We want a winged robot for our range of bolted metal construction kits. It's for children of 8 and up who have outgrown plastic bricks and want something they can build, pose and put on a shelf. The same box also builds a tracked digger, so I'd like the digger's four wheels and tracks to find a use on the robot's legs, and still turn. Plan on 50,000 robots a year.

On the shelf it should be no more than 240 mm tall and 180 mm wide, and weigh under 420 g. It has to stand by itself in its display pose, even on a desk that slopes 4°, and not roll away. Everything is posed by hand and stays put. From the display pose the waist should turn 50° each way. A shoulder should swing through 80° in all and an elbow through 150°. No joint may need more than this to turn: hips 0.25 N m, waist 0.2, shoulders 0.15, the other arm joints 0.1, neck, wrists and wings 0.08, fingers 0.05, and any wheel that it stands on 0.03.

It must bolt up with our existing strips: M4 screws, holes at 10 mm or 13 mm pitch. The child has only the kit's tools: a PH1 driver with a 3.5 mm blade, and a flat spanner 1 mm thick with a jaw 12 mm wide and a 10.5 mm socket at the other end. EN 71-1 applies, so mind the edges. We press sheet metal and mould plastics. The toolroom can take on 32 press tools for this at most, and nobody here fits or adjusts anything by hand: packers count pieces into bags, and the child does the rest.

**Design reasoning**

## What the poses ask of the screws

There is no motor, cable or battery. Every joint that is posed is a screw in punched holes, held by friction.

- **An arm held straight out.** At an estimated 44 g, with all of it taken at the 95 mm reach: 0.044 × 9.81 × 0.095 = 0.04 N m. The arm joints may take 0.1 N m and the shoulder 0.15 N m, so there is a usable band between drooping and too stiff.
- **A bow at the hips.** About 260 g above them, taken 80 mm out: 0.26 × 9.81 × 0.08 = 0.20 N m, or 0.10 N m a hip. The limit is 0.25 N m.
- **The worst load on the frame** is a child forcing both hips: 2 × 0.25 = 0.5 N m through the pelvis and waist.

With friction at 0.15 on two faces of 2.6 mm mean radius, a hip needs 0.25 / (2 × 0.15 × 0.0026) = 320 N of clamp. That is light work for an M4 screw.

## Main choices

| Question | Option | Result |
|---|---|---|
| Keeping a pivot set | One plain nut | Posing can unscrew it from a plain screw; used with a patched screw at arm raise, elbows, fingers and heel wheels |
| | Nut with nylon insert | About 5 mm high against 3.2 mm, and stiff to run on with a child's tools |
| | **Two nuts jammed on a bracket** | The screw is locked; the limb turns under its head |
| Torso | Folded shell | Hides the shoulder and waist nuts from the spanner |
| | **Open frame of strips and channels** | Nuts within reach; pieces reusable |
| Leg | Bending knee | Two more pivots that carry the body and work loose |
| | **One plate from hip to heel** | Stiff; the knee cannot be posed |
| Wheel tread | Moulded ring | Fits one wheel and cannot make a digger's track |
| | **Snap links** | Eleven close round a wheel; more make a long track |

## Sheet thickness, judged at the waist

The 0.5 N m reaches the waist screw through two webs, and each half of a web twists under 0.25 N m. The waist bracket's web is 18 mm wide: 3 × 250 / (18 × 0.8²) = 65 MPa in shear. In 0.5 mm sheet that would be 167 MPa, beyond soft steel. So the sheet is 0.8 mm.

The hip bracket is only 10 mm wide, the width of a kit strip, and in 0.8 mm sheet would see 117 MPa. The softest DC01 could take a set there. Sheet of 1 mm would bring it to 75 MPa, too near the 80 MPa or so at which that steel yields in shear, and used throughout it would add a quarter to some 200 g of pressings, which takes the robot to the mass limit. So the hip bracket alone is 1.2 mm, which brings it to 52 MPa and adds about 4 g over the three in the robot. Its nut on each thigh stands 0.4 mm higher for that, and the shield's lower corners are cut to pass it as the waist turns. I keep 0.8 mm for the rest, though the waist bracket is still open at its screw (see the weak spots), and put the hip bracket first on the test list.

## Pivots that do not unscrew

At a hip, the screw's head is inside the leg. Then come two sheets, a nut, the pelvis flange and a second nut: 1.6 + 3.2 + 1.2 + 3.2 = 9.2 mm on a 12 mm screw. The last nut sets the friction; the one before the flange is then backed against it. Waist, arm twists, wrists and wings work the same way.

Three nuts stand between the waist bracket and the pelvis. They lock the screw and lift the belly plate clear of the thighs.

At a shoulder, the first nut sets the friction. The second locks the screw to a brace that ties both side plates together. The shoulder bracket's double hole narrows between its two seats, so the pivot cannot walk along it. The collars splay 23°, which lets the shoulders swing past their tips.

Arm raise, elbow, fingers and heel wheels have one nut each. The neck has two, jammed against each other. The screws of the single nuts are bought with a nylon patch on the thread, which takes no room but adds two kinds of screw to the bags.

An arm joint's 0.1 N m is shared by two screws, and a finger's 0.05 N m falls on one. Half of each screw's 0.05 N m reaches the nut through the screw's head: 0.025 N m, at a clamp of 0.025 / (0.15 × 0.0026) = 64 N. A plain thread resists unscrewing with only 64 × (0.15 × 0.00177 / cos 30° − 0.0007 / 2π) = 0.012 N m. The patch has to make up the other 0.013 N m, and is bought for at least 0.05 N m. Whether a child can drive these screws, and how many rebuilds the patch lasts, has to be tested.

## Legs that stand on wheels

Each leg is two plates 16 mm apart, 75 mm from hip to heel, on three cross brackets. The heel wheel's 14 mm boss and two 1 mm nylon washers fill that gap, so tightening the axle makes the wheel drag. On a 4° slope the robot pulls with 0.375 × 9.81 × sin 4° = 0.26 N. At 13 mm radius that is 0.003 N m, against up to 0.03 N m from each wheel. The knee wheels run free, with 0.2 mm of play at each end.

The robot rests on its toe strips and, at each heel, on the ears at both ends of one link, a base 25 mm long.

## Twenty-eight press tools

At 50,000 a year dies and moulds pay, and no piece needs hand work. The limit is their number, so shapes repeat:

- One channel, 31.6 mm over its flanges, is the shoulder brace, both front-to-back ties of the torso and both arm guards.
- One splayed strip is horns, throat, knee guards and toes.
- One 16 mm channel serves eleven times in legs, arms and palm.
- The flat chest plate turns over for the other side. Wings and side plates are folded, so each hand needs its own die.

That gives 37 named pressings from 28 dies.

| Pieces | Material | Process | What it asks of the shape |
|---|---|---|---|
| Flat strips, leg, chest, back and face plates, shield, thumb | DC01, 0.8 mm, nickel or paint | Compound die, one stroke | Flat; round ends or corners |
| Brackets, angles, bent strips, belly, side plates, wings, caps, visor | DC01, 0.8 mm (hip bracket 1.2 mm), nickel or paint | Progressive die | Inside bends of 0.8 mm; the visor is curved over a round punch |
| Sprockets, beams, disc, spacers, stand-offs | ABS | Two-plate mould | 1° draft on main walls, thin sections |
| Rollers | ABS | Mould with two jaws | Groove formed from the sides |
| Track links | PP | Mould with two side cores | Ears that spring open 0.4 mm |

Bought parts are 74 screws M4 in seven lengths from 6 to 25 mm, 15 of them with a nylon patch, 90 plain nuts ISO 4032 and 4 nylon washers.

## Building it with one driver and one spanner

The 3.5 mm blade passes through any 4.2 mm hole, so a screw inside a channel is driven through the hole opposite. The order is:

1. Snap the links round the sprockets.
2. Build each leg on its inner plate, then close it with the outer plate and heel wheel and add the knee wheel.
3. Build hands, arms, head, chest and winged back separately.
4. Bolt waist bracket and side plates to the belly plate, hang the arms, then bring the chest from the front and the back from behind.
5. Join legs and torso at the pelvis, add the head, set the pivots and jam the nuts where there are two.

For service, a loose pivot is drawn up again in the finished robot.

## Check against the brief

| Target | Verdict |
|---|---|
| 240 mm tall, 180 mm wide | Met: about 210 and 154 mm |
| Under 420 g | Met on estimate: about 375 g when the pieces are added up, and specified so; to be weighed |
| Stands on 4° | To be tested: estimated to tip beyond 5° |
| Does not roll away | Met by the sum above while the heel axles are drawn up; to be tested after the plastic has settled |
| Waist 50° each way | Met: 61° |
| Shoulder 80° | Met: 102° left, 96° right |
| Elbow 150° | Met: 170° left, 169° right |
| Turning torques, and staying put | Set by feel at the nuts, so keeping within the limits is not shown: torques to be measured on robots that children have set, before release; single nuts, which posing can unscrew from plain screws, are held by the patch in the sum above; how many rebuilds it lasts, and holding after play, to be tested; arm twists, wrists and wings fall short of staying put once their plastic has settled (see the weak spots) |
| M4, 10 and 13 mm pitch | Met on strips, shield and frame; leg plates, back plate and bent pieces also have holes off the grid |
| Kit tools only | Met in the planned order; to be tried with children |
| Digger wheels used and turning | Met: four wheels |
| 32 press tools | Met: 28 |
| No fitting at the factory | Met |
| EN 71-1 | To be tested; pressings have outside corners of at least 1 mm radius and are tumbled |

Weak spots:

- Arm raise, elbows, fingers and heel wheels have single nuts, held by the patch alone, and will work loose first as it wears.
- Green spacers and rollers lie in the friction clamp, so arm twists, wrists and wings need setting again once the plastic has settled. That falls short of "stays put" and is open: either steel spacers and steel-sleeved rollers, or the buyer agrees to the resetting, which has still to be asked.
- Waist and arms turned far back bring the weight over the heel axles. Wheel drag holds it there, and a bow at the hips brings it back.
- Trim on a single screw can be forced round.
- With both hips forced, the waist bracket is stressed hardest at the rim of its screw's head, at an estimated 175 MPa. The softest DC01 yields at about 140 MPa, so this bracket must change before release: 1.2 mm sheet would bring it to 175 × (0.8 / 1.2)² = 78 MPa. That is not in the model yet; then to be tested.

Also open:

- Patched screws: hold up release until children have tried them.

design.py (build123d, millimetres) builds the pieces and their assembly, and ends with product, the parts list, where each made piece names the folder of its shop programs. Its other words: bodies: what moves as one, the first standing still; joins: how the copies of a body hold; joints: a tree, each at 0 in the pose drawn; order: each copy with the way it comes from, and how far; show: about six seconds of the product at work; yearly: how many are made in a year; spec: the ratings, loads, sizes and flows of such a product; drives: what moves each axis. Part 1 of 2:

FILE: design.py
"""Winged robot of a bolted metal construction kit. Left and right are the robot's own."""
from collections import defaultdict
from contextlib import contextmanager
from math import asin, atan2, cos, degrees, hypot, pi, radians, sin, tan

from build123d import *

# The kit's grid
pitch, long_pitch = 10, 13
hole_d = 4.2
wide, narrow = 10, 9
sheet = 0.8
hip_sheet = 1.2  # the hip bracket alone: it bears a forced hip on the width of a strip
bend_r, k_factor = sheet, 0.38
end_margin = 5
corner_r = 0.5

# Bought kit screws M4 with a small pan head and the cross recess ISO 4757 H1; plain nuts ISO 4032 M4
# The kit's PH1 driver has a blade of 3.5, which passes through any of its holes; its spanner has a jaw 12 wide and 1 thick, and a socket 10.5 across
# Fixed screws are drawn to 0.5 N m on steel, 0.2 N m over a spacer, and 0.1 N m where the head bears on plastic.
thread_d, thread_pitch, tip_chamfer = 4, 0.7, 0.5
head_d, head_h, head_rim, head_chamfer = 6.2, 1.8, 0.7, 0.2
dome_inset, dome_rise = 0.6, 0.35
recess_span, recess_arm, recess_core = 3.8, 0.8, 1.6
recess_foot, recess_flank, recess_core_taper = 1.27, 26.5, 7  # of ISO 4757 H1
recess_depth = (recess_span - recess_foot) / 2 / tan(radians(recess_flank))
short_screw, spacer_screw, pivot_screw, stack_screw, waist_screw, long_screw, axle_screw = 6, 8, 12, 14, 18, 22, 25
screw_grams = {short_screw: 0.8, spacer_screw: 0.9, pivot_screw: 1.2, stack_screw: 1.3, waist_screw: 1.6, long_screw: 2, axle_screw: 2.2}
nut_af, nut_h, nut_chamfer = 7, 3.2, 0.6

# Channels: span over the flanges, and reach from the web's outer face to a flange's hole
cross_span, cross_reach = 16, 7
hip_span, hip_reach = 24.5, 9
belly_span = 38
long_span, long_reach = belly_span - 2 * nut_h, 7
waist_span, waist_reach, waist_front, waist_rear = belly_span - 2 * sheet, 6, 11, 7

# Bent strips: lengths between the corners of the sheet's middle plane
splay_flat, splay_reach, splay_margin, splay_angle = 13, 8, 5.5, 48
crank_foot, crank_slope, crank_reach, crank_angle = 7, 19, 5.5, 47
skull_reach, skull_facet, skull_angle = 5, 11, 45
brow_reach, brow_flat, crown_reach, brow_angle = 8, 11, 6.5, 49
visor_flat, visor_r = narrow, 8
visor_angle = degrees((pitch - visor_flat / 2) / (visor_r + sheet / 2))
angle_reach, long_angle_reach, angle_slot = 9, 5.5, (6.5, 11.5)
shoulder_rise, shoulder_tab, shoulder_angle, shoulder_slot, shoulder_hole_at = 20.5, 7.5, 40, 3, 14.5
cap_w, cap_reach, cap_nose, cap_slot, cap_angle = 13.5, 6, 13, (4, 8), 35
link_slot = 1

# Flat plates
taper_r, taper_corner = 5.5, (5.2, 14.2, 4)
plate_r, small_r = 2.5, 1.5
chest_top, chest_side = 3.5, 4.5  # where the slanted edge of a chest plate begins and ends
shield_rows, shield_shoulder = 4, 10  # the slanted edges pass the thigh nuts as the waist turns
back_drop, back_margin, back_low = 3, 5.5, 8.5
leg_length, knee_down, knee_ahead, shin_up, shin_slot = 75, 27, 12, 18, 6
shin_down = leg_length - shin_up
leg_end_r, leg_knee_r, leg_notch, leg_notch_depth, leg_notch_ramp = 5.5, 7, (19, 58), 2.2, 4
leg_slots = [((-1.5, 11.3), (-1.5, 17)), ((5.2, 14.8), (7.8, 20.4))]
leg_windows = [[(3, 22), (0, 25), (0, 52), (7, 35.5), (6.3, 28)], [(9.5, 39), (3.6, 50.3), (4.3, 61)]]

# Side plates and belly
side_w, side_holes, side_top, side_fold, side_angle = 12, 5, 59.5, 7, 90
side_flange, side_flange_from, side_flange_cut, side_flange_r = 14, 21.5, 7, 6
side_front_holes, side_front_slot, side_slot, side_step, side_step_r = 7.5, 3.5, 3, 1.5, 1
belly_margin, belly_tip_r, belly_neck, belly_neck_r = 5, 5.5, 14, 2

# Wings, about the root hole: across the wing first, then along it
wing_top, wing_root_r, wing_root_low, wing_low = 8, 6, -19.5, -32.5
wing_root, wing_slope, wing_angle = 7, 17, 45
wing_holes_at, wing_step, wing_notch, wing_step_r = 6, 13.3, -14.3, 6
wing_length, wing_tip_at, wing_tip_hole, wing_hole_up = 39, 32, 1.5, 1
wing_window = [(5, 13.3), (5, 27), (-6, 27), (-11.2, 13.3)]
wing_gap_margin, wing_gap, wing_corner_at = 3.5, (3, -15.5, -24), 1

# Mouldings
draft = 1
edge_r = 0.4
spacer_d, spacer_h, long_spacer_h = 9, 3, 8
stand_off_d, stand_off_h = 7, 4.5
roller_d, roller_h, groove_w, groove_depth = 14, 3.5, 1.6, 0.6
roller_wall, roller_web = 1.4, 1
disc_d, disc_h, disc_hub_d, disc_rim, disc_rim_angle, disc_dish = 17.6, 5.4, 7, 3, 55, 1.4
disc_wall, disc_back = 1.4, 1
beam_w, beam_h, beam_ring_h, beam_ring_d, beam_notches, beam_notch_d = 8.2, 5.4, 0.7, 8, 10, 1.2

# Wheels
links, link_pitch, link_w, link_h = 11, 6.7, 12, 2.2
tongue_w, ear_r, link_play = 7.6, 1.55, 0.15
pin_d, eye_d, mouth_w, mouth_lead = 1.5, 1.7, 1.1, 1.6  # the ear opens 0.4 for the pin, at 5% strain
window_l, window_w, window_at, window_chamfer = 6.3, 3.8, 0.5, 0.3
link_apothem, link_half_turn = link_pitch / 2 / tan(pi / links), 180 / links
lip_angle = asin(mouth_lead / 2 / ear_r)
tooth_w, tooth_t, tooth_tip_r, tooth_taper, tooth_corner_r = 4.4, 2.6, 12.8, 4, 0.9
rim_r, rim_w = 10.2, 5
hub_d, hub_w, boss_d, wheel_wall, wheel_web, wheel_ribs = 13.5, 13, 7.2, 1.2, 1.6, 4
wheel_bore, wheel_play = 4.3, 0.2
washer_bore, washer_d, washer_h = 4.3, 12, 1  # wide nylon washer M4
boss_w = cross_span - 2 * washer_h

# Torso, from the hip axis: backward and up
shield_y, shield_z = -11, 13.5
waist_tilt = 25
waist_nuts = 3  # jammed together, they lock the waist screw and keep the belly clear of the thighs
waist_length = hip_reach + waist_nuts * nut_h + waist_reach
side_y, side_z = waist_length * sin(radians(waist_tilt)), waist_length * cos(radians(waist_tilt))
beam_splay = 28
collar_splay = 23  # a little steeper than the beams, so that the shoulders swing past the tips
skull_turn = 90
guard_offset = 8  # from the middle of the arm strips, along the slot of the angle

# Pose
lean = 4
leg_lean = 7
thigh_tilt, knee_tilt, foot_tilt = -33, 95, 6
knee_wheel_turn, recess_turn = 12, 20
wing_lift = {1: 8, -1: 14}
shoulder_swing = {1: 16, -1: -2}
arm_twist = {1: 61, -1: 41}
arm_drop = {1: 29, -1: 36}
elbow_bend = {1: 36, -1: 15}
wrist_twist = {1: -33, -1: -33}
thumb_turn, outer_finger_turn, inner_finger_turn = 10, 5, 2
finger_link_turn, claw_turn = 52, -38

# How far each pivot turns from that pose until it meets a neighbour; neck, wrists and wheels turn all round
ranges = {
    "waist": (-61, 61), "left hip": (-114, 74), "right hip": (-114, 130), "left wing": (-62, 121), "right wing": (-68, 32),
    "left shoulder": (-81, 21), "right shoulder": (-92, 4),
    "left arm twist": (-86, 157), "right arm twist": (-73, 40), "left arm raise": (-44, 57), "right arm raise": (-24, 56),
    "left elbow": (-109, 61), "right elbow": (-91, 78),
    "left inner finger": (-174, 148), "left outer finger": (-156, 138), "left thumb": (-28, 287), "right finger": (-67, 171), "right claw": (-134, 59),
}
# The most that a hand may need to turn a pivot, N m. Each is tightened by feel until its limb stays
slip_torques = {"waist": 0.2, "hip": 0.25, "neck": 0.08, "wing": 0.08, "shoulder": 0.15, "arm twist": 0.1, "arm raise": 0.1, "elbow": 0.1,
                "wrist": 0.08, "finger": 0.05, "thumb": 0.05, "claw": 0.05, "heel wheel": 0.03}


# ---------------------------------------------------------------- sheet metal
# A blank lies in XY with its length along Y. A fold is (y of its middle, angle); a positive angle folds up.
def allowance(angle, thick=sheet, radius=bend_r, k=k_factor):
    return radians(abs(angle)) * (radius + k * thick)


def gain(angle, thick=sheet):
    """What a leg gains in the blank against its length to the corner of the middle plane."""
    return allowance(angle, thick) / 2 - (bend_r + thick / 2) * tan(radians(abs(angle)) / 2)


def fold_axis(y, angle, thick=sheet):
    side = 1 if y > 0 else -1
    return Axis((0, y - side * allowance(angle, thick) / 2, thick + bend_r if angle > 0 else -bend_r), (side * angle, 0, 0))


def facet(folds, y, thick=sheet):
    """Where the part of the blank at y lies after folding."""
    place = Location()
    for at, angle in sorted(folds, key=lambda fold: abs(fold[0])):
        if y / at > 1:
            side, centre = (1 if at > 0 else -1), Pos(fold_axis(at, angle, thick).position)
            place *= centre * Rot(side * angle, 0, 0) * centre.inverse() * Pos(0, -side * allowance(angle, thick))
    return place


def spot(folds, y, x=0, thick=sheet):
    """The underside of the folded piece at a point of its blank."""
    return facet(folds, y, thick) * Pos(x, y)


def folded(blank, folds=(), thick=sheet):
    box = blank.bounding_box()
    ends = sorted([box.min.Y - 1, box.max.Y + 1, *(y + side * allowance(angle, thick) / 2 for y, angle in folds for side in (-1, 1))])
    with BuildPart() as part:
        for start, end in zip(ends[::2], ends[1::2]):
            with BuildSketch(Plane(facet(folds, (start + end) / 2, thick))):
                add(blank)
                with Locations((box.center().X, (start + end) / 2)):
                    Rectangle(box.size.X + 2, end - start, mode=Mode.INTERSECT)
            extrude(amount=thick)
        for y, angle in folds:
            axis, before = fold_axis(y, angle, thick), facet(folds, 0.99 * y, thick)
            line = blank.face().intersect(Edge.make_line((box.min.X - 1, y), (box.max.X + 1, y))).edges()[0]
            with BuildSketch(Plane(before * Pos(line.center().X, axis.position.Y, thick / 2) * Rot(90, 0, 0))):
                Rectangle(line.length, thick)
            revolve(axis=Axis((before * Pos(axis.position)).position, axis.direction), revolution_arc=abs(angle))
    return part.part


def outline(*corners):
    """A face whose edge runs anticlockwise round arcs (x, y, radius); a negative radius is an inside corner."""
    runs = []
    for (x0, y0, r0), (x1, y1, r1) in zip(corners, corners[1:] + corners[:1]):
        way = atan2(y1 - y0, x1 - x0) - asin((r1 - r0) / hypot(x1 - x0, y1 - y0))
        runs.append(((x0 + r0 * sin(way), y0 - r0 * cos(way)), (x1 + r1 * sin(way), y1 - r1 * cos(way)), (cos(way), sin(way))))
    with BuildSketch() as face:
        with BuildLine():
            for (start, end, way), following in zip(runs, runs[1:] + runs[:1]):
                Line(start, end)
                TangentArc(end, following[0], tangent=way)
        make_face()
    return face.sketch


def window(*points):
    with BuildSketch() as opening:
        with BuildLine():
            FilletPolyline(*points, radius=corner_r, close=True)
        make_face()
    return opening.sketch


def slot(start, end):
    start, end = Vector(start), Vector(end)
    with BuildSketch() as opening:
        SlotCenterPoint((start + end) / 2, end, hole_d)
    return opening.sketch


def strip_blank(width, holes, slots=(), margin=None):
    """A strip with round ends, and holes and slots along its middle."""
    stations = [*holes, *(y for ends in slots for y in ends)]
    start, end = min(stations) - (margin or width / 2), max(stations) + (margin or width / 2)
    with BuildSketch() as blank:
        with Locations((0, (start + end) / 2)):
            SlotOverall(end - start, width, rotation=90)
        with Locations([(0, y) for y in holes]):
            Circle(hole_d / 2, mode=Mode.SUBTRACT)
        for y0, y1 in slots:
            add(slot((0, y0), (0, y1)), mode=Mode.SUBTRACT)
    return blank.sketch


def two_folds(flat, *ends, thick=sheet):
    """The folds of a strip whose two ends are (reach, angle), and where its end holes lie in the blank."""
    folds = [(way * (flat / 2 + gain(angle, thick)), angle) for way, (_, angle) in zip((-1, 1), ends)]
    return folds, [way * (flat / 2 + 2 * gain(angle, thick) + reach) for way, (reach, angle) in zip((-1, 1), ends)]


def both_ends(flat, reach, angle, thick=sheet):
    folds, holes = two_folds(flat, (reach, angle), (reach, angle), thick=thick)
    return folds, holes[1]


def channel(span, reach, thick=sheet):
    return both_ends(span - thick, reach - thick / 2, 90, thick)


def one_end(reach, angle):
    """The fold of a strip with one end turned up, and where the corner lies in the blank for that end."""
    y = reach + gain(angle)
    return [(y, angle)], y + gain(angle)


cross_folds, cross_hole = channel(cross_span, cross_reach)
hip_folds, hip_hole = channel(hip_span, hip_reach, hip_sheet)
long_folds, long_hole = channel(long_span, long_reach)
waist_folds, waist_hole = channel(waist_span, waist_reach)
splay_folds, splay_hole = both_ends(splay_flat, splay_reach, splay_angle)
crank_folds, crank_holes = two_folds(crank_slope, (crank_foot, crank_angle), (crank_reach, -crank_angle))
brow_folds, brow_holes = two_folds(brow_flat, (brow_reach, brow_angle), (crown_reach, 90 - brow_angle))
angle_folds, angle_corner = one_end(angle_reach - sheet / 2, 90)
long_angle_folds, long_angle_corner = one_end(long_angle_reach - sheet / 2, 90)
shoulder_folds, shoulder_corner = one_end(shoulder_rise, shoulder_angle)
cap_folds, cap_corner = one_end(cap_reach, cap_angle)
skull_step = skull_facet + 2 * gain(skull_angle)
skull_folds = [(skull_reach + gain(skull_angle) + n * skull_step, skull_angle) for n in range(3)]
wing_fold = wing_root + gain(wing_angle)
wing_crease = wing_fold + wing_slope + 2 * gain(wing_angle)
wing_folds = {side: [(wing_fold, side * wing_angle), (wing_crease, -side * wing_angle)] for side in (1, -1)}
side_folds = {side: [(side_fold, -side * side_angle)] for side in (1, -1)}

# Stations through the torso, from the hip axis
chest_y = shield_y - spacer_h - sheet
sternum_y = shield_y + sheet + spacer_h
spine_y = sternum_y + sheet
back_y = spine_y + long_span
chest_z = shield_z + shield_rows * pitch
throat_z = chest_z + 2 * pitch
belly_z = shield_z + 2 * pitch
side_x = belly_span / 2 + stand_off_h
belly_folds, belly_hole = channel(belly_span, back_y + sheet - side_y)


def blank_strip_3():
    return strip_blank(wide, [n * pitch for n in range(3)])


def make_strip_3():
    return folded(blank_strip_3())


def blank_strip_4():
    return strip_blank(wide, [n * pitch for n in range(4)])


def make_strip_4():
    return folded(blank_strip_4())


def blank_strip_6():
    return strip_blank(wide, [n * pitch for n in range(6)])


def make_strip_6():
    return folded(blank_strip_6())


def blank_spine():
    return strip_blank(wide, [n * long_pitch for n in range(5)], [(5 * long_pitch, 5 * long_pitch + link_slot)])


def make_spine():
    return folded(blank_spine())


def blank_fishplate():
    return strip_blank(wide, [0], [(pitch - link_slot, pitch)])


def make_fishplate():
    return folded(blank_fishplate())


def blank_cross_bracket():
    return strip_blank(narrow, [-cross_hole, 0, cross_hole])


def make_cross_bracket():
    return folded(blank_cross_bracket(), cross_folds)


def blank_hip_bracket():
    return strip_blank(wide, [-hip_hole, 0, hip_hole])


def make_hip_bracket():
    return folded(blank_hip_bracket(), hip_folds, hip_sheet)


def blank_long_bracket():
    """The arm guards, and the ties of the torso."""
    return strip_blank(narrow, [-long_hole, -pitch, 0, pitch, long_hole])


def make_long_bracket():
    return folded(blank_long_bracket(), long_folds)


def blank_waist_bracket():
    """A channel whose wide web bears the torque of both hips; its lugs slant up to the second screw of each side plate, so that it cannot tilt."""
    x, y = long_pitch * sin(radians(waist_tilt)), waist_hole + long_pitch * cos(radians(waist_tilt))
    near, far, root = waist_front - plate_r, plate_r - waist_rear, waist_folds[1][0] + plate_r
    with BuildSketch() as blank:
        add(outline((x, -y, wide / 2), (near, -root, plate_r), (near, root, plate_r), (x, y, wide / 2), (far, root, plate_r), (far, -root, plate_r)))
        with Locations((x, -y), (0, -waist_hole), (0, 0), (0, waist_hole), (x, y)):
            Circle(hole_d / 2, mode=Mode.SUBTRACT)
    return blank.sketch


def make_waist_bracket():
    return folded(blank_waist_bracket(), waist_folds)


def blank_splay_strip():
    """Horns, throat, knee guards and toes."""
    return strip_blank(narrow, [-splay_hole, 0, splay_hole], margin=splay_margin)


def make_splay_strip():
    return folded(blank_splay_strip(), splay_folds)


def blank_crank_strip():
    return strip_blank(narrow, [0, *crank_holes], margin=end_margin)


def make_crank_strip():
    return folded(blank_crank_strip(), crank_folds)


def blank_skull_strip():
    return strip_blank(narrow, [0, *(y + skull_step / 2 for y, _ in skull_folds[:-1]), skull_folds[-1][0] + skull_reach])


def make_skull_strip():
    return folded(blank_skull_strip(), skull_folds)


def blank_brow_strip():
    return strip_blank(narrow, [0, *brow_holes])


def make_brow_strip():
    return folded(blank_brow_strip(), brow_folds)


def blank_angle():
    return strip_blank(wide, [0], [[angle_corner + y - sheet / 2 for y in angle_slot]])


def make_angle():
    return folded(blank_angle(), angle_folds)


def blank_long_angle():
    return strip_blank(wide, [-pitch, 0], [[long_angle_corner + y - sheet / 2 for y in angle_slot]])


def make_long_angle():
    return folded(blank_long_angle(), long_angle_folds)


def blank_shoulder_bracket():
    with BuildSketch() as opening:  # the slot has a waist under the screw's head, so that the pivot cannot walk along it
        with Locations((0, 0), (0, shoulder_slot)):
            Circle(hole_d / 2)
        fillet(opening.vertices().filter_by_position(Axis.Y, shoulder_slot / 3, 2 * shoulder_slot / 3), corner_r)
    with BuildSketch() as blank:
        add(strip_blank(wide, [0, shoulder_hole_at, shoulder_corner + shoulder_tab], margin=end_margin + 1))
        add(opening.sketch, mode=Mode.SUBTRACT)
    return blank.sketch


def make_shoulder_bracket():
    return folded(blank_shoulder_bracket(), shoulder_folds)


def blank_cap():
    """The toe caps and the claw."""
    with BuildSketch() as blank:
        add(outline((cap_w / 2 - end_margin, 0, end_margin), (0, cap_corner + cap_nose - cap_w / 2, cap_w / 2), (end_margin - cap_w / 2, 0, end_margin)))
        Circle(hole_d / 2, mode=Mode.SUBTRACT)
        add(slot(*[(0, cap_corner + y) for y in cap_slot]), mode=Mode.SUBTRACT)
    return blank.sketch


def make_cap():
    return folded(blank_cap(), cap_folds)


def blank_visor():
    return strip_blank(wide, [-pitch, 0, pitch])


def make_visor():
    """A three-hole strip, flat under its screw and curved back on both sides as far as the eyes."""
    centre = Pos(0, visor_flat / 2, visor_r + sheet)
    eye = Plane(centre * Rot(visor_angle, 0, 0) * Pos(0, 0, -visor_r - sheet))
    with BuildPart() as part:
        with BuildSketch(Plane.XZ.offset(-visor_flat / 2)):
            Rectangle(wide, sheet, align=(Align.CENTER, Align.MIN))
        revolve(axis=Axis(centre.position, (1, 0, 0)), revolution_arc=visor_angle)
        with BuildSketch(eye):
            Circle(wide / 2)
            split(bisect_by=Plane.XZ, keep=Keep.BOTTOM)
        extrude(amount=sheet)
        with BuildSketch(eye):
            Circle(hole_d / 2)
        extrude(amount=3 * sheet, both=True, mode=Mode.SUBTRACT)
        mirror(about=Plane.XZ)
        with BuildSketch():
            Rectangle(wide, visor_flat)
            Circle(hole_d / 2, mode=Mode.SUBTRACT)
        extrude(amount=sheet)
    return part.part


def blank_taper_plate():
    x, y, r = taper_corner
    with BuildSketch() as blank:
        add(outline((0, 0, taper_r), (x, y, r), (-x, y, r)))
        with Locations((0, 0), (0, long_pitch)):
            Circle(hole_d / 2, mode=Mode.SUBTRACT)
    return blank.sketch


def make_taper_plate():
    return folded(blank_taper_plate())


def blank_shield():
    x, top = 1.5 * pitch - plate_r, (shield_rows + 0.5) * pitch - plate_r
    with BuildSketch() as blank:
        add(outline((0, 0, end_margin), (x, shield_shoulder, plate_r), (x, top, plate_r), (-x, top, plate_r), (-x, shield_shoulder, plate_r)))
        Circle(hole_d / 2, mode=Mode.SUBTRACT)
        with Locations((0, (shield_rows + 1) * pitch / 2)), GridLocations(pitch, pitch, 3, shield_rows):
            Circle(hole_d / 2, mode=Mode.SUBTRACT)
    return blank.sketch


def make_shield():
    return folded(blank_shield())


def blank_chest_plate():
    near, far = pitch / 2 - plate_r, 1.5 * pitch - plate_r
    with BuildSketch() as blank:
        add(outline((-near, -far, plate_r), (far, -far, plate_r), (far, chest_side, plate_r), (chest_top, far, plate_r), (-near, far, plate_r)))
        with Locations((0, pitch), (0, 0), (pitch, 0), (0, -pitch), (pitch, -pitch)):
            Circle(hole_d / 2, mode=Mode.SUBTRACT)
    return blank.sketch


def make_chest_plate():
    return folded(blank_chest_plate())


def blank_back_plate():
    """A bar that carries the wings, with a lug for a second screw in the spine."""
    x, top, low, lug = 2.5 * pitch - plate_r, back_margin - plate_r, plate_r - back_low, -back_drop - link_slot - long_pitch
    with BuildSketch() as blank:
        add(outline((x, low, plate_r), (x, top, plate_r), (-x, top, plate_r), (-x, low, plate_r), (-wide / 2 - plate_r, -back_low - plate_r, -plate_r),
                    (0, lug, wide / 2), (wide / 2 + plate_r, -back_low - plate_r, -plate_r)))
        with Locations([(n * pitch, 0 if n else -back_drop) for n in range(-2, 3)] + [(0, lug)]):
            Circle(hole_d / 2, mode=Mode.SUBTRACT)
    return blank.sketch


def make_back_plate():
    return folded(blank_back_plate())


def blank_leg_plate():
    """From the hip hole: forward along X, down along Y."""
    (notch_top, notch_low), r = leg_notch, small_r
    edge, notch = r - leg_end_r, leg_notch_depth - leg_end_r - r
    with BuildSketch() as blank:
        add(outline((0, 0, leg_end_r), (knee_ahead, knee_down, leg_knee_r), (0, leg_length, leg_end_r),
                    (edge, notch_low, r), (notch, notch_low - leg_notch_ramp, -r), (notch, notch_top + leg_notch_ramp, -r), (edge, notch_top, r)))
        with Locations((0, 0), (knee_ahead, knee_down), (0, leg_length)):
            Circle(hole_d / 2, mode=Mode.SUBTRACT)
        for ends in [*leg_slots, ((0, shin_down), (0, shin_down + shin_slot))]:
            add(slot(*ends), mode=Mode.SUBTRACT)
        for points in leg_windows:
            add(window(*points), mode=Mode.SUBTRACT)
    return blank.sketch


def make_leg_plate():
    return folded(blank_leg_plate())


def blank_side_plate():
    """From the lowest hole: up along X, forward along Y."""
    half, tip, holes_y = side_w / 2, side_fold + side_flange, side_fold + side_front_holes
    with BuildSketch() as blank:
        add(outline((0, 0, half), (side_top - plate_r, plate_r - half, plate_r), (side_top - side_flange_r, tip - side_flange_r, side_flange_r),
                    (side_flange_from + side_flange_cut + plate_r, tip - plate_r, plate_r), (side_flange_from + side_step_r, side_fold + side_step, side_step_r),
                    (side_flange_from - corner_r, half + corner_r, -corner_r)))
        with Locations([(n * long_pitch, 0) for n in range(side_holes) if n != 1] + [((side_holes - 1) * long_pitch, holes_y)]):
            Circle(hole_d / 2, mode=Mode.SUBTRACT)
        add(slot((long_pitch - side_slot, 0), (long_pitch, 0)), mode=Mode.SUBTRACT)
        add(slot(*[(3 * long_pitch + end * side_front_slot / 2, holes_y) for end in (-1, 1)]), mode=Mode.SUBTRACT)
    return blank.sketch


def make_left_side_plate():
    return folded(blank_side_plate(), side_folds[1])


def make_right_side_plate():
    return folded(blank_side_plate(), side_folds[-1])


def blank_belly():
    """From the web's top hole: down along X."""
    rows = [belly_z - side_z - n * long_pitch for n in (1, 0)]
    top, low, r = rows[0] - belly_margin, rows[1] + belly_margin, belly_margin
    with BuildSketch() as blank:
        add(outline((top + r, -belly_hole, r), (low - r, -belly_hole, r), (low + belly_neck_r, -belly_neck, -belly_neck_r), (2 * long_pitch, 0, belly_tip_r),
                    (low + belly_neck_r, belly_neck, -belly_neck_r), (low - r, belly_hole, r), (top + r, belly_hole, r)))
        with Locations([(n * long_pitch, 0) for n in range(3)] + [(x, side * belly_hole) for x in rows for side in (-1, 1)]):
            Circle(hole_d / 2, mode=Mode.SUBTRACT)
        with Locations([(x, side * pitch) for x in (0, long_pitch) for side in (-1, 1)]):
            Circle(hole_d / 2, mode=Mode.SUBTRACT)
    return blank.sketch


def make_belly():
    return folded(blank_belly(), belly_folds)


def blank_wing():
    """From the root hole: up along X, outward along Y."""
    outer, r = wing_crease + gain(wing_angle), small_r
    gap_top, gap_near, gap_far = wing_gap
    with BuildSketch() as blank:
        add(outline((wing_top - wing_root_r, 0, wing_root_r), (0, outer + wing_length - wing_top, wing_top), (wing_notch - corner_r, outer + wing_step + corner_r, -corner_r),
                    (wing_low + wing_step_r, outer + wing_step - wing_step_r, wing_step_r), (wing_low + r, wing_crease - wing_corner_at, r),
                    (wing_root_low - r, wing_fold + wing_corner_at, -r), (wing_root_low + wing_root_r, 0, wing_root_r)))
        with Locations((0, 0), (-long_pitch, 0), (wing_tip_hole, outer + wing_tip_at), *[(wing_hole_up - n * long_pitch, outer + wing_holes_at) for n in range(3)]):
            Circle(hole_d / 2, mode=Mode.SUBTRACT)
        add(window(*[(x, outer + y) for x, y in wing_window]), mode=Mode.SUBTRACT)
        near, far = wing_fold + wing_gap_margin, wing_crease - wing_gap_margin
        add(window((gap_top, near), (gap_top, far), (gap_far, far), (gap_near, near)), mode=Mode.SUBTRACT)
    return blank.sketch


def make_left_wing():
    return folded(blank_wing(), wing_folds[1])


def make_right_wing():
    return folded(blank_wing(), wing_folds[-1])


# ---------------------------------------------------------------- fasteners
def make_screw(length):
    floor = head_h - recess_depth
    with BuildPart() as part:
        with BuildSketch(Plane.XZ):
            with BuildLine():
                crown = TangentArc((0, head_h), (head_d / 2 - dome_inset, head_h - dome_rise), tangent=(1, 0))
                rim = TangentArc(crown @ 1, (head_d / 2, head_rim), tangent=crown % 1)
                Polyline(rim @ 1, (head_d / 2, head_chamfer), (head_d / 2 - head_chamfer, 0), (thread_d / 2, 0), (thread_d / 2, tip_chamfer - length),
                         (thread_d / 2 - tip_chamfer, -length), (0, -length), crown @ 0)
            make_face()
        revolve()
        for plane in (Plane.XZ, Plane.YZ):
            with BuildSketch(plane):
                Polygon((-recess_foot / 2, floor), (recess_foot / 2, floor), (recess_span / 2, head_h), (-recess_span / 2, head_h), align=None)
            extrude(amount=recess_arm / 2, both=True, mode=Mode.SUBTRACT)
        with BuildSketch(Plane.XY.offset(head_h)):
            Rectangle(recess_core, recess_core, rotation=45)
        extrude(amount=-recess_depth, taper=recess_core_taper, mode=Mode.SUBTRACT)
    return part.part


def make_nut():
    with BuildPart() as part:
        Cylinder(nut_af / 2 + nut_chamfer, nut_h, align=(Align.CENTER, Align.CENTER, Align.MIN))
        chamfer(part.edges().filter_by(GeomType.CIRCLE), nut_chamfer - 0.01)
        with BuildSketch():
            RegularPolygon(nut_af / 2, 6, major_radius=False)
        extrude(amount=nut_h, mode=Mode.INTERSECT)
        Hole(thread_d / 2)
    return part.part


def make_washer():
    with BuildPart() as part:
        with BuildSketch():
            Circle(washer_d / 2)
            Circle(washer_bore / 2, mode=Mode.SUBTRACT)
        extrude(amount=washer_h)
    return part.part


# ---------------------------------------------------------------- mouldings, parted at z = 0
def taper(height):
    return height * tan(radians(draft))


def ring_section(inner, outer, height):
    """A ring's wall, drafted both ways from the parting."""
    half, lost = height / 2, taper(height / 2)
    with BuildSketch() as section:
        Polygon((inner, 0), (inner + lost, -half), (outer - lost, -half), (outer, 0), (outer - lost, half), (inner + lost, half), align=None)
        fillet([v for v in section.vertices() if v.X > (inner + outer) / 2 and abs(v.Y) > half / 2], edge_r)
    return section.sketch


def inside_corners(section, height):
    """The corners where a web of that height meets the walls of a section."""
    return [v for v in section.vertices() if abs(abs(v.Y) - height / 2) < 0.01]


def sleeve(diameter, height):
    with BuildPart() as part:
        with BuildSketch(Plane.XZ):
            add(ring_section(hole_d / 2, diameter / 2, height))
        revolve()
    return part.part


def make_spacer():
    return sleeve(spacer_d, spacer_h)


def make_long_spacer():
    return sleeve(spacer_d, long_spacer_h)


def make_stand_off():
    return sleeve(stand_off_d, stand_off_h)


def roller_groove():
    """The section of the cord groove round the roller."""
    radius = groove_w ** 2 / (8 * groove_depth) + groove_depth / 2
    with BuildSketch() as groove, Locations((roller_d / 2 - groove_depth + radius, 0)):
        Circle(radius)
    return groove.sketch


def make_roller():
    with BuildPart() as part:
        with BuildSketch(Plane.XZ) as section:
            add(ring_section(hole_d / 2, hole_d / 2 + roller_wall, roller_h))
            add(ring_section(roller_d / 2 - roller_wall, roller_d / 2, roller_h))
            with Locations(((hole_d + roller_d) / 4, 0)):
                Rectangle((roller_d - hole_d) / 2 - roller_wall, roller_web)
            fillet(inside_corners(section, roller_web), edge_r)
            add(roller_groove(), mode=Mode.SUBTRACT)
        revolve()
    return part.part


def make_disc():
    """A dished wheel with a round rim, cored from behind; its hub stands out at the back."""
    outer, hub, top, bore = disc_d / 2, disc_hub_d / 2, disc_h - disc_back, hole_d / 2
    crest, floor = top - disc_rim / 2, top - disc_dish
    with BuildPart() as part:
        with BuildSketch(Plane.XZ) as section:
            with BuildLine():
                wall = Polyline((hub, top), (bore + taper(top), top), (bore, 0), (bore, -disc_back), (hub - taper(top), -disc_back), (hub - taper(top), 0), (hub, floor - disc_wall),
                                (outer - disc_wall - taper(crest), floor - disc_wall), (outer - disc_wall, 0), (outer, 0), (outer - taper(crest), crest))
                rim = ThreePointArc(wall @ 1, (outer - disc_rim / 2, top), (outer - disc_rim / 2 * (1 + sin(radians(disc_rim_angle))), crest + disc_rim / 2 * cos(radians(disc_rim_angle))))
                TangentArc(rim @ 1, wall @ 0, tangent=rim % 1)
            make_face()
            fillet(inside_corners(section, 2 * (floor - disc_wall)), edge_r)
        revolve()
    return part.part


def make_beam():
    """Five holes at half the long pitch; every other one has a notched ring on both faces."""
    core = beam_h / 2 - beam_ring_h
    with BuildPart() as part:
        with BuildSketch(), Locations((0, long_pitch)):
            SlotCenterToCenter(2 * long_pitch, beam_w, rotation=90)
        extrude(amount=core, taper=draft)
        with BuildSketch(Plane.XY.offset(core)), Locations([(0, n * long_pitch) for n in range(3)]):
            Circle(beam_ring_d / 2)
            with PolarLocations(beam_ring_d / 2, beam_notches):
                Circle(beam_notch_d / 2, mode=Mode.SUBTRACT)
        extrude(amount=beam_ring_h)
        with Locations([(0, n * long_pitch / 2) for n in range(5)]):
            Cone(hole_d / 2, hole_d / 2 + taper(beam_h / 2), beam_h / 2, align=(Align.CENTER, Align.CENTER, Align.MIN), mode=Mode.SUBTRACT)
        mirror(about=Plane.XY)
    return part.part


def make_sprocket():
    with BuildPart() as tooth:
        with BuildSketch(Plane.YZ.offset(rim_r - wheel_wall / 2)):
            RectangleRounded(tooth_t, tooth_w, tooth_corner_r)
        extrude(amount=tooth_tip_r - rim_r + wheel_wall / 2, taper=tooth_taper)
        fillet(tooth.faces().sort_by(Axis.X)[-1].edges(), corner_r)
    with BuildPart() as part:
        with BuildSketch(Plane.XZ) as section:
            add(ring_section(wheel_bore / 2, boss_d / 2, boss_w))
            add(ring_section(hub_d / 2 - wheel_wall, hub_d / 2, hub_w))
            add(ring_section(rim_r - wheel_wall, rim_r, rim_w))
            with Locations(((boss_d / 2 + rim_r - wheel_wall) / 2, 0)):
                Rectangle(rim_r - boss_d / 2, wheel_web)
            fillet(inside_corners(section, wheel_web), edge_r)
        revolve()
        with BuildSketch(), PolarLocations((boss_d + hub_d) / 4 - wheel_wall / 2, wheel_ribs, 180 / wheel_ribs):
            Rectangle((hub_d - boss_d) / 2, wheel_wall)
        extrude(amount=hub_w / 2 - edge_r, both=True, taper=draft)
        with PolarLocations(0, links):
            add(tooth.part)
    return part.part


def ear_opening():
    """An ear's eye, and the mouth through which the pin snaps in from outside, straight toward the axle."""
    jaw = [(mouth_w / 2, 0), (mouth_w / 2, eye_d / 2), (mouth_lead / 2, ear_r * cos(lip_angle)), (mouth_lead / 2, ear_r)]
    with BuildSketch() as opening, Locations((-link_pitch / 2, 0)):
        Circle(eye_d / 2)
        Polygon(*jaw, *[(-x, y) for x, y in jaw[::-1]], rotation=link_half_turn, align=None)
    return opening.sketch


def make_track_link():
    """A pad with a window for the tooth; the pins of the next link's tongue snap into its two open ears."""
    hinge, ear_w = link_pitch / 2, (link_w - tongue_w) / 2 - link_play
    heel, shoulder = link_h / 2 + link_play - hinge, hinge - ear_r - link_play
    with BuildPart() as part:
        with BuildSketch(Plane.YZ), Locations(((heel + shoulder) / 2, 0)):
            Rectangle(shoulder - heel, link_h)
        extrude(amount=link_w / 2, both=True)
        with BuildSketch(Plane.YZ), Locations((hinge / 2, 0)):
            SlotCenterToCenter(hinge, link_h)
        extrude(amount=tongue_w / 2, both=True)
        with BuildSketch():
            with Locations((0, window_at)):
                SlotOverall(window_l, window_w)
        extrude(amount=link_h, both=True, mode=Mode.SUBTRACT)
        chamfer(part.faces().filter_by(Plane.XY).sort_by(Axis.Z)[-1].inner_wires()[0].edges(), window_chamfer)
        for side in (1, -1):
            with BuildSketch(Plane.YZ.offset(side * link_w / 2)):
                with Locations((-hinge, 0)):
                    Circle(ear_r)
                    Rectangle(hinge, link_h, align=(Align.MIN, Align.CENTER))
                add(ear_opening(), mode=Mode.SUBTRACT)
            extrude(amount=-side * ear_w)
        with BuildSketch(Plane.YZ), Locations((hinge, 0)):
            Circle(pin_d / 2)
        extrude(amount=link_w / 2, both=True)
    return part.part


# ---------------------------------------------------------------- building the robot
# A seat is a place whose z runs along a screw, from under its head into the pieces that it clamps.
# Hips, waist, arm twists, wrists and wings are one kind of pivot: nuts jammed on both faces of a bracket lock the screw to it, and the limb
# turns between the screw's head and the first nut. The last nut sets the friction, then the one before the bracket is backed against it
# as tight as a fixed screw. A spanner reaches both in the finished robot, and no plastic lies between them.
# Arm raise, elbow and finger pivots have room for one nut only; it is within reach, to be drawn up again after play.
# Their screws and the heel axles have a nylon patch on the thread, so that posing does not unscrew the nut.
places, bodies, joins, joints, order = defaultdict(list), defaultdict(list, pelvis=[]), [], [], []
benches = [order]
hand = {1: "left", -1: "right"}
clear = 70
AHEAD, BEHIND = (0, 0, -clear), (0, 0, clear)
over = Pos(0, 0, sheet) * Rot(0, 180, 0)


def seat(origin, ahead, along):
    return Location(Plane(origin, x_dir=Vector(along).cross(Vector(ahead)), z_dir=ahead))


def deep(depth):
    return Pos(0, 0, depth)


def turned(angle):
    return Rot(0, 0, angle)


def by(folds, y, x=0, thick=sheet):
    """Lays a folded piece on a seat by the hole at that point of its blank."""
    return spot(folds, y, x, thick).inverse()


def way(at, move):
    return [round(v, 4) for v in (at * Pos(move)).position - at.position]


def slanted(length, angle):
    """A move that leans from a seat's z by that angle about its x."""
    return 0, -length * sin(radians(angle)), length * cos(radians(angle))


def step(name, at, moves):
    benches[-1].append({"put": [name], "path": [way(at, move) for move in moves]} if benches[-1] else {"put": [name]})


def put(piece, at, body, *moves, lie=Location()):
    """Sets the next copy of a piece on a seat; it comes by those moves, which run from the seat outward."""
    places[piece].append(at * lie)
    name = f"{piece}-{len(places[piece])}"
    bodies[body].append(name)
    step(name, at, moves or [BEHIND])
    return name


@contextmanager
def aside(name):
    benches.append([])
    yield
    steps = benches.pop()
    order.append({"group": name, "steps": steps})


def bring(name, at, *moves):
    step("@" + name, at, moves)


def screw(length, at, body, *moves, patch=False):
    return put(f"{'Patched screw' if patch else 'Screw'} M4x{length}", at, body, *(moves or [AHEAD]), lie=Rot(180, 0, 0) * turned(recess_turn))


def nut(at, body, *moves, turn=0):
    return put("Nut", at, body, *moves, lie=turned(turn))


def bolt(length, at, grip, body, *moves, nuts=1, turn=0, patch=False):
    """A screw and its nut, or two nuts jammed together, which come by those moves. A nut that comes from the side is held in place for the screw."""
    slid = moves and not moves[0][2]
    if not slid:
        screw(length, at, body, patch=patch)
    for n in range(nuts):
        nut(at * deep(grip + n * nut_h), body, *moves, turn=turn)
    if slid:
        screw(length, at, body, patch=patch)


def sleeved(piece, height, at, body, *moves):
    return put(piece, at, body, *moves, lie=deep(height / 2))


def hinge(name, on, moves, at, pair=None, axis=(0, 0, 1), **more):
    """A turn about a screw. Friction between the pair keeps its setting; without a pair it runs free."""
    joints.append({"name": name, "type": "hinge", "on": on, "moves": moves, "at": list(at.position), "axis": way(at, axis), **more})
    if name in ranges:
        joints[-1]["range"] = list(ranges[name])
    if pair:
        joints[-1]["holds_by"] = list(pair)


heel_z = link_apothem + ear_r * cos(lip_angle - radians(link_half_turn))
hips = Pos(0, 0, heel_z + leg_length * cos(radians(leg_lean)))
torso = hips * Rot(lean, 0, 0)
waist_axis = torso * Pos(0, side_y, side_z) * Rot(-waist_tilt, 0, 0)
waist_top = waist_axis * seat((0, 0, sheet - waist_reach), (0, 0, -1), (1, 0, 0))
waist_stack = sheet + waist_nuts * nut_h


def front(x, y, z):
    """A seat on the torso for a screw that points backward."""
    return torso * seat((x, y, z), (0, 1, 0), (0, 0, 1))


def rear(x, y, z):
    return torso * seat((x, y, z), (0, -1, 0), (0, 0, 1))


def build_wheel(body, centre):
    """The sprocket with its ring of links; centre has z along the axle and a link's pad toward x.
    Each link's pins snap into the ears of the one before. The last stands on end, hooks its ears under the pins of the first, and is swung down."""
    *open_seats, last = [centre * turned(-n * 360 / links) * seat((link_apothem, 0, 0), (1, 0, 0), (0, 1, 0)) for n in range(links)]
    unsnap, stand = 2.5, 85
    with aside(body):
        sprocket = put("Sprocket", centre, body, lie=turned(degrees(atan2(window_at, link_apothem))))
        ring = [put("Track link", at, body, slanted(unsnap, -link_half_turn), BEHIND) for at in open_seats]
        ring.append(put("Track link", last, body, slanted(-unsnap, stand + link_half_turn), BEHIND))
        benches[-1][-1]["turn"] = {"at": list((last * Pos(0, -link_pitch / 2)).position), "axis": way(last, (1, 0, 0)), "angle": stand}
    joins.extend([a, b, "snap"] for a, b in zip(ring, ring[1:] + ring[:1]))
    return sprocket


def build_leg(side):
    """Two plates on three cross brackets, which carry the thigh cover, the knee guard and the foot.
    The heel wheel drags between two washers, so that the robot stands on the flat of a link."""
    body = f"{hand[side]} leg"
    leg = hips * Pos(side * (hip_span / 2 + nut_h + sheet + cross_span / 2), 0, 0) * Rot(leg_lean, 0, 0)
    web = seat((0, 0, cross_reach), (0, 0, -1), (side, 0, 0))
    thigh = leg * Rot(thigh_tilt, 0, 0) * web
    knee = leg * Pos(0, -knee_ahead, -knee_down) * Rot(knee_tilt, 0, 0) * web
    shin = leg * Pos(0, 0, -shin_down) * Rot(foot_tilt, 0, 0) * web
    inner, outer = (spot(cross_folds, end * cross_hole) * deep(-sheet) for end in (-1, 1))
    hip = thigh * spot(cross_folds, -cross_hole) * over
    grip = 2 * sheet
    with aside(f"{body} thigh"):  # the driver reaches both screws through the hole of the flange opposite
        put("Cross bracket", thigh, body)
        top = thigh * over
        screw(short_screw, top, body)
        cover = top * deep(sheet) * turned(side * 90)
        put("Hip bracket", cover, body, (0, 0, 6), (0, -clear, 0), lie=deep(hip_sheet) * Rot(0, 180, 0) * by(hip_folds, hip_hole, thick=hip_sheet))
        nut(cover * deep(hip_sheet), body)
        spare = cross_span - 2 * sheet - pivot_screw - head_h
        screw(pivot_screw, hip, "pelvis", (0, 0, -pivot_screw - spare / 2), (-side * clear, 0, 0))
    with aside(f"{body} knee"):
        guard = knee * deep(-spacer_h - sheet)
        put("Knee guard", guard, body, lie=turned(90))
        screw(spacer_screw, guard, body)
        sleeved("Green spacer", spacer_h, guard * deep(sheet), body)
        put("Cross bracket", knee, body)
        nut(knee * deep(sheet), body, turn=90)
    with aside(f"{body} foot"):
        put("Cross bracket", shin, body)
        ankle = shin * over
        instep = ankle * deep(sheet) * turned(-side * 90) * over * by(crank_folds, crank_holes[0])
        put("Instep", ankle, body, lie=ankle.inverse() * instep)
        bolt(short_screw, ankle, 2 * sheet, body)
        toe = instep * spot(crank_folds, crank_holes[1]) * deep(-sheet)
        put("Toe cap", toe, body, AHEAD)
        screw(stack_screw, toe, body)
        sleeved("Red spacer", long_spacer_h, toe * deep(2 * sheet), body)
        put("Toe strip", toe * deep(2 * sheet + long_spacer_h), body, lie=turned(90))
        nut(toe * deep(3 * sheet + long_spacer_h), body)
    heel = leg * seat((side * (cross_span / 2 + sheet), 0, -leg_length), (-side, 0, 0), (0, 1, 0))
    axle = knee * outer * deep(-nut_h - boss_w - 2 * wheel_play)
    sprocket = build_wheel(f"{hand[side]} heel wheel", Pos((heel * deep(sheet + cross_span / 2)).position) * Rot(0, 90, 0))
    build_wheel(f"{hand[side]} knee wheel", Pos((axle * deep(wheel_play + boss_w / 2)).position) * Rot(0, 90, 0) * turned(knee_wheel_turn))
    with aside(f"{body} axle"):
        screw(axle_screw, axle, body)
        bring(f"{hand[side]} knee wheel", axle, BEHIND)
        nut(knee * outer * deep(-nut_h), body)
    plates = [leg * seat((end * side * (cross_span + sheet) / 2 - sheet / 2, 0, 0), (1, 0, 0), (0, 0, -1)) for end in (-1, 1)]
    with aside(f"{body} outer plate"):
        put("Leg plate", plates[1], body)
        screw(long_screw, heel, body, patch=True)
        put("Washer", heel * deep(sheet), body)
        bring(f"{hand[side]} heel wheel", heel, BEHIND)
        washer = put("Washer", heel * deep(sheet + washer_h + boss_w), body)
    with aside(body):
        plate = put("Leg plate", plates[0], body)
        bring(f"{body} thigh", hip, AHEAD)
        lock = nut(hip * deep(grip), "pelvis")
        for part, bracket in (("knee", knee), ("foot", shin)):
            bring(f"{body} {part}", bracket * inner, BEHIND)
            bolt(short_screw, bracket * inner, grip, body, (0, -8, 0))
        bring(f"{body} outer plate", heel, AHEAD)
        for bracket in (thigh, shin):  # at the shin the spanner lies on the flange, beside the track
            bolt(short_screw, bracket * outer, grip, body, (side * clear, 0, 0))
        nut(heel * deep(cross_span + 2 * sheet), body)
        nut(knee * outer * deep(grip), body, (0, clear, 0))
        bring(f"{body} axle", axle, AHEAD)
    hinge(f"{hand[side]} heel wheel", body, f"{hand[side]} heel wheel", heel * deep(sheet + cross_span / 2), (sprocket, washer), axis=(0, 0, -side))
    hinge(f"{hand[side]} knee wheel", body, f"{hand[side]} knee wheel", axle * deep(wheel_play + boss_w / 2), axis=(0, 0, -side))
    return hip * deep(grip + nut_h), (plate, lock)


def fit_wrist(side, wrist, layers):
    """Two nuts lock the screw to the elbow bracket, the inner one with its flats toward the elbow's nuts; hand and spacer turn under its head."""
    body, fore = f"{hand[side]} hand", f"{hand[side]} forearm"
    web = wrist * deep(spacer_h + nut_h) * turned(90 - side * wrist_twist[side])
    screw(pivot_screw, wrist * deep(-layers * sheet), fore)
    spacer = sleeved("Green spacer", spacer_h, wrist, body)
    lock = nut(web * deep(-nut_h), fore, turn=90)
    put("Cross bracket", web, fore)
    nut(web * deep(sheet), fore)
    hinge(f"{hand[side]} wrist", fore, body, wrist, (spacer, lock), axis=(0, 0, side))


def build_grip(wrist):
    """The left hand: a palm bracket with two fingers, and an angle that carries the thumb."""
    body = "left hand"
    angle = wrist * deep(-sheet) * turned(90) * over * by(long_angle_folds, long_angle_corner + angle_slot[0] - sheet / 2)
    palm = wrist * deep(-2 * sheet) * over
    bracket = put("Cross bracket", palm, body)
    held = put("Long angle", wrist, body, lie=wrist.inverse() * angle)
    fit_wrist(1, wrist, 2)
    for name, end, turn in (("inner", -1, inner_finger_turn), ("outer", 1, outer_finger_turn)):
        knuckle = palm * spot(cross_folds, end * cross_hole) * deep(-sheet)
        finger = knuckle * turned(90 - end * 90 + end * turn)
        strip = put("Strip 3", finger, f"left {name} finger", AHEAD)
        bolt(short_screw, knuckle, 2 * sheet, body, (0, end * clear, 0), patch=True)
        hinge(f"left {name} finger", body, f"left {name} finger", knuckle, (strip, bracket))
    tip = finger * Pos(0, 2 * pitch, -sheet)
    put("Taper plate", tip, "left outer finger", AHEAD)
    bolt(short_screw, tip, 2 * sheet, "left outer finger", (0, clear, 0))
    knuckle = angle * Pos(0, -pitch, -sheet)
    thumb = put("Thumb", knuckle, "left thumb", AHEAD, lie=turned(180 + thumb_turn))
    bolt(short_screw, knuckle, 2 * sheet, body, patch=True)
    hinge("left thumb", body, "left thumb", knuckle, (thumb, held))


def build_claw(wrist):
    """The right hand: an angle, a link and a bent tip."""
    angle = wrist * deep(-sheet) * turned(180) * over * by(long_angle_folds, long_angle_corner + angle_slot[0] - sheet / 2)
    held = put("Long angle", wrist, "right hand", lie=wrist.inverse() * angle)
    fit_wrist(-1, wrist, 1)
    knuckle = angle * Pos(0, -pitch, -sheet) * turned(180 - finger_link_turn)
    link = put("Fishplate", knuckle, "right finger", AHEAD)
    bolt(short_screw, knuckle, 2 * sheet, "right finger", patch=True)
    hinge("right finger", "right hand", "right finger", knuckle, (link, held))
    tip = knuckle * Pos(0, pitch, -sheet) * turned(-claw_turn)
    claw = put("Claw", tip, "right claw", AHEAD)
    bolt(short_screw, tip, 2 * sheet, "right finger", patch=True)
    hinge("right claw", "right finger", "right claw", tip, (claw, link))


def shoulder_seats(side):
    """The shoulder screw, and the outer face of the bracket's tab looking toward the torso."""
    pivot = torso * Pos(0, side_y, side_z + 3 * long_pitch) * Rot(shoulder_swing[side], 0, 0) * seat((side * (side_x + 2 * sheet), 0, 0), (-side, 0, 0), (0, 0, 1))
    return pivot, pivot * over * spot(shoulder_folds, shoulder_corner + shoulder_tab) * over

def build_arm(side):
    """In an arm's seats z points up the limb, y outward, and x forward on the left arm."""
    name = hand[side]
    root, upper, fore = f"{name} arm root", f"{name} upper arm", f"{name} forearm"
    tab = shoulder_seats(side)[1]
    top = tab * deep(-nut_h - spacer_h) * turned(side * arm_twist[side])
    arm = top * deep(-cross_reach) * Rot(-arm_drop[side], 0, 0)
    elbow = arm * deep(-3 * pitch) * Rot(-elbow_bend[side], 0, 0) * deep(-cross_reach)
    wrist = elbow * deep(-nut_h - spacer_h) * turned(side * wrist_twist[side])
    face, back = (arm * seat((end * side * (cross_span / 2 + sheet), 0, 0), (-end * side, 0, 0), (0, 0, -1)) for end in (1, -1))
    brackets = top * turned(90) * Rot(0, 180, 0), elbow * turned(90)
    with aside(root):
        put("Cross bracket", brackets[0], root)
        screw(pivot_screw, top * deep(-sheet), f"{name} shoulder")
        spacer = sleeved("Green spacer", spacer_h, top, root)
        lock = nut(top * deep(spacer_h), f"{name} shoulder")
    with aside(fore):
        (build_grip if side > 0 else build_claw)(wrist)
    middle = back * Pos(0, pitch) * turned(side * 90)
    corner = middle * deep(sheet) * turned(180) * by(angle_folds, angle_corner + guard_offset - sheet / 2)
    with aside(f"{name} guard"):
        guard = corner * deep(-sheet) * turned(180)
        put("Corner bracket", corner, upper)
        put("Arm guard", guard, upper, AHEAD, lie=turned(90) * over)
        bolt(short_screw, guard, 2 * sheet, upper)
    with aside(f"{name} arm"):
        put("Strip 4", back, upper)
        for group, bracket, inward in zip((root, fore), brackets, (clear, -clear)):
            flange = bracket * spot(cross_folds, side * cross_hole) * deep(-sheet)
            bring(group, flange, BEHIND)
            bolt(short_screw, flange, 2 * sheet, upper, (inward, 0, 0), patch=True)
        bring(f"{name} guard", middle, (0, clear, 0))
        bolt(short_screw, middle, 2 * sheet, upper, (0, -clear, 0))
        strip = put("Arm strip", face, upper, AHEAD)
        for bracket, inward in zip(brackets, (clear, -clear)):
            bolt(short_screw, bracket * spot(cross_folds, -side * cross_hole) * deep(-sheet), 2 * sheet, upper, (inward, 0, 0), patch=True)
    root_bracket, elbow_bracket = ([n for n in bodies[body] if n.startswith("Cross bracket")][0] for body in (root, fore))
    hinge(f"{name} arm raise", root, upper, arm, (strip, root_bracket), axis=(1, 0, 0))
    hinge(f"{name} elbow", upper, fore, arm * deep(-3 * pitch), (strip, elbow_bracket), axis=(-1, 0, 0))
    return tab, (spacer, lock)


neck = torso * seat((0, spine_y + long_span / 2, throat_z + long_reach + sheet), (0, 0, -1), (0, 1, 0))
neck_angle = neck * over * by(angle_folds, angle_corner + angle_slot[1] - sheet / 2)
chin = neck_angle * deep(-sheet) * turned(180)
tail = rear(0, back_y + 2 * sheet, belly_z - 2 * long_pitch)


def build_head():
    """Face, visor and horns on the brow strip; three skull strips hang from its crown screw."""
    eyes = chin * Pos(0, long_pitch, -spacer_h - 2 * sheet)
    brow = eyes * deep(sheet) * by(brow_folds, brow_holes[0])
    crown = brow * spot(brow_folds, brow_holes[1])
    with aside("head"):
        put("Brow strip", brow, "head")
        horns = brow * deep(-sheet)
        put("Horns", horns, "head", AHEAD, lie=turned(90) * over)
        bolt(short_screw, horns, 2 * sheet, "head")
        for layer, turn in enumerate((0, -skull_turn, skull_turn), 1):
            put("Skull strip", crown * deep(-layer * sheet) * turned(turn), "head", (0, 0, -1), (0, clear, 0))
        bolt(spacer_screw, crown * deep(-3 * sheet), 4 * sheet, "head")
        put("Visor", eyes, "head", AHEAD, lie=turned(90))
        sleeved("Black spacer", spacer_h, eyes * deep(2 * sheet), "head", (0, -clear, 0))
        put("Taper plate", chin, "head", (0, -clear, 0))
        bolt(pivot_screw, eyes, 3 * sheet + spacer_h, "head", (0, -clear, 0))


def build_breast():
    """The two chest plates on their tie strip, with collars and beams."""
    with aside("breast"):
        put("Strip 3", front(0, chest_y + sheet, chest_z + pitch), "torso", lie=turned(90) * Pos(0, -pitch))
        for side in (1, -1):
            put("Chest plate", front(side * pitch, chest_y, chest_z), "torso", AHEAD, lie=over if side > 0 else Location())
            collar = front(side * pitch, chest_y - sheet, chest_z + pitch)
            put("Collar", collar, "torso", AHEAD, lie=turned(side * collar_splay) * by(crank_folds, crank_holes[0]))
            bolt(short_screw, collar, 3 * sheet, "torso")
            beam = front(side * 2 * pitch, chest_y - beam_h, chest_z)
            sleeved("Beam", beam_h, beam * turned(180 + side * beam_splay), "torso", AHEAD)
            bolt(pivot_screw, beam, beam_h + sheet, "torso")


def build_back():
    """The wings on their rollers, and the spine that ties the back plate to the belly."""
    with aside("back"):
        put("Back plate", front(0, back_y, throat_z + back_drop), "torso")
        for side in (1, -1):
            body, root = f"{hand[side]} wing", front(side * 2 * pitch, back_y, throat_z + back_drop)
            head = root * deep(-nut_h - roller_h - sheet)
            with aside(body):
                put(f"{hand[side].title()} wing", head, body, lie=turned(side * (90 - wing_lift[side])) * (Location() if side > 0 else over))
                screw(pivot_screw, head, "torso")
                roller = sleeved("Roller", roller_h, head * deep(sheet), body)
                lock = nut(root * deep(-nut_h), "torso")
            bring(body, root, AHEAD)
            nut(root * deep(sheet), "torso")
            hinge(body, "torso", body, head * deep(sheet), (roller, lock), axis=(0, 0, -side))
        put("Spine", tail, "torso", AHEAD)
        bolt(short_screw, tail * Pos(0, 4 * long_pitch), 2 * sheet, "torso")


def build_chest():
    """The shield on a strip, from which two long brackets reach to the back; the upper one carries the neck.
    It is built face down, with the spacers threaded on their screws; the last is wedged between shield and strip."""
    rows = [shield_z + n * pitch for n in range(1, 6)]
    with aside("sternum"):
        put("Strip 6", front(0, sternum_y, rows[0]), "torso")
        throat = front(0, sternum_y - sheet, throat_z)
        put("Splay strip", throat, "torso", AHEAD, lie=turned(90))
        yoke = put("Long bracket", throat * deep(2 * sheet), "torso", lie=by(long_folds, -long_hole))
        bolt(short_screw, throat, 3 * sheet, "torso", (0, 0, 10), (clear, 0, 0))
        put("Long bracket", front(0, spine_y, belly_z), "torso", lie=turned(-90) * by(long_folds, -long_hole))  # on edge
        bolt(short_screw, front(0, sternum_y, belly_z), 2 * sheet, "torso", (0, 0, 10), (0, -clear, 0))
        angle = put("Angle", neck, "head", AHEAD, lie=neck.inverse() * neck_angle)
        bolt(spacer_screw, neck, 2 * sheet, "head", (0, 0, 8), (clear, 0, 0), nuts=2)
    disc = front(0, shield_y - 2 * spacer_h - disc_h, rows[2])
    with aside("disc"):
        put("Chest disc", disc, "torso", lie=deep(disc_h - disc_back) * Rot(180, 0, 0))
        screw(long_screw, disc, "torso")
        for n in (2, 1):
            sleeved("Yellow spacer", spacer_h, front(0, shield_y - n * spacer_h, rows[2]), "torso")
    with aside("chest"):
        bring("breast", torso)
        for side in (1, -1):
            screw(spacer_screw, front(side * pitch, chest_y, chest_z), "torso")
            sleeved("Yellow spacer", spacer_h, front(side * pitch, chest_y + sheet, chest_z), "torso")
        put("Shield", front(0, shield_y, shield_z), "torso")
        for side in (1, -1):
            nut(front(side * pitch, shield_y + sheet, chest_z), "torso")
        for row in (0, 3):
            screw(spacer_screw, front(0, shield_y, rows[row]), "torso")
        screw(pivot_screw, front(0, chest_y + sheet, rows[4]), "torso")
        for n, row in ((2, 4), (1, 4), (1, 3), (1, 0)):
            sleeved("Yellow spacer", spacer_h, front(0, sternum_y - n * spacer_h, rows[row]), "torso")
        bring("sternum", front(0, 0, 0), BEHIND)
        for row in (0, 3, 4):
            nut(front(0, spine_y, rows[row]), "torso", (0, 0, 9), (clear, 0, 0))
        sleeved("Yellow spacer", spacer_h, front(0, sternum_y - spacer_h, rows[2]), "torso", (clear, 0, 0))
        bring("disc", disc, AHEAD)
        nut(front(0, spine_y, rows[2]), "torso", (0, 0, 9), (clear, 0, 0))
    hinge("neck", "torso", "head", neck, (angle, yoke), axis=(0, 0, -1))


def build_frame():
    """The belly with the waist screw, and the side plates, which a long bracket between the shoulder screws braces against each other.
    A shoulder is pinched between its screw's head and the first nut; the second nut locks the screw to the brace."""
    with aside("waist"):
        web = put("Waist bracket", waist_top, "torso", lie=over)
        screw(waist_screw, waist_top, "pelvis")
        nuts = [nut(waist_top * deep(sheet + n * nut_h), "pelvis", turn=30) for n in range(waist_nuts)]
    hinge("waist", "pelvis", "torso", waist_top * deep(sheet), (web, nuts[0]), axis=(0, 0, -1))
    with aside("frame"):
        put("Belly", rear(0, back_y + sheet, belly_z), "torso", lie=turned(-90))
        bring("waist", waist_top, BEHIND)
        for side in (1, -1):
            name = hand[side]
            low = torso * seat((side * (side_x + sheet), side_y, side_z), (-side, 0, 0), (0, 0, 1))
            pivot, brace = shoulder_seats(side)[0], low * Pos(0, 3 * long_pitch, sheet + nut_h + stand_off_h)
            with aside(f"{name} side"):
                plate = put(f"{name.title()} side plate", low, "torso", lie=turned(90) * (over * turned(180) if side > 0 else Location()))
                bracket = put("Shoulder bracket", pivot, f"{name} shoulder", AHEAD, lie=over)
                screw(stack_screw, pivot, "torso")
                nut(brace * deep(-nut_h - stand_off_h), "torso", turn=90)
                sleeved("Stand-off", stand_off_h, brace * deep(-stand_off_h), "torso")
                screw(pivot_screw, low, "torso")
                sleeved("Stand-off", stand_off_h, low * deep(sheet), "torso")
            bring(f"{name} side", low, AHEAD)
            grip, second = 3 * sheet + stand_off_h, low * Pos(0, long_pitch)
            nut(low * deep(grip), "torso", (0, 0, 8), (0, 1.5 * long_pitch, 0), (side * clear, 0, 0))  # held from above, before the second screw is in
            sleeved("Stand-off", stand_off_h, second * deep(sheet), "torso", (side * clear, 0, 0))
            bolt(pivot_screw, second, grip, "torso", (0, 0, 8), (0, long_pitch / 2, 0), (side * clear, 0, 0))
            if side > 0:
                put("Long bracket", brace, "torso", lie=by(long_folds, long_hole))
            nut(brace * deep(sheet), "torso", (0, 0, 8), (-side * clear, 0, 0))
            hinge(f"{name} shoulder", "torso", f"{name} shoulder", pivot, (bracket, plate), axis=(0, 0, side))


def build_robot():
    legs = {side: build_leg(side) for side in (1, -1)}
    arms = {side: build_arm(side) for side in (1, -1)}
    build_head()
    build_breast()
    build_chest()
    build_back()
    build_frame()
    with aside("trunk"):
        bring("frame", torso)
        for side, (tab, pair) in arms.items():
            name = hand[side]
            bring(f"{name} arm", tab, AHEAD)
            nut(tab * deep(sheet), f"{name} shoulder")
            hinge(f"{name} arm twist", f"{name} shoulder", f"{name} arm root", tab * deep(-nut_h - spacer_h), pair, axis=(0, 0, side))
        bring("chest", front(0, 0, 0), AHEAD)
        bring("back", front(0, 0, 0), BEHIND)
        bolt(short_screw, rear(0, back_y + 2 * sheet, throat_z), 3 * sheet, "torso", (0, 0, 4), (narrow, 0, 0), (0, clear, 0))
        bolt(short_screw, tail * Pos(0, 2 * long_pitch), 3 * sheet, "torso", (0, 0, 4), (0, -clear, 0))
        bolt(short_screw, tail, 2 * sheet, "torso", (0, -clear, 0))
    web = waist_top * deep(waist_stack)
    put("Hip bracket", web, "pelvis")
    for side, (hip, pair) in legs.items():
        bring(f"{hand[side]} leg", hip, AHEAD)
        nut(hip * deep(hip_sheet), "pelvis", (0, 0, 7), (0, -clear, 0))
        hinge(f"{hand[side]} hip", "pelvis", f"{hand[side]} leg", hip * deep(-nut_h), pair, axis=(0, 0, side), lifted=True)
    bring("trunk", web, AHEAD)
    nut(web * deep(hip_sheet), "pelvis", (0, 0, clear))
    bring("head", chin, (0, clear, 0))
    bolt(short_screw, chin, 2 * sheet, "head", (clear, clear / 2, 0))


build_robot()

if __name__ == "__main__":
    def copies(name, piece):
        return [place * piece for place in places[name]]

    assembly = Compound(children=[
        *copies("Hip bracket", make_hip_bracket()),  # Hip bracket
        *copies("Leg plate", make_leg_plate()),  # Leg plate
        *copies("Cross bracket", make_cross_bracket()),  # Cross bracket
        *copies("Knee guard", make_splay_strip()),  # Knee guard
        *copies("Instep", make_crank_strip()),  # Instep
        *copies("Toe cap", make_cap()),  # Toe cap
        *copies("Toe strip", make_splay_strip()),  # Toe strip
        *copies("Splay strip", make_splay_strip()),  # Splay strip
        *copies("Sprocket", make_sprocket()),  # Sprocket
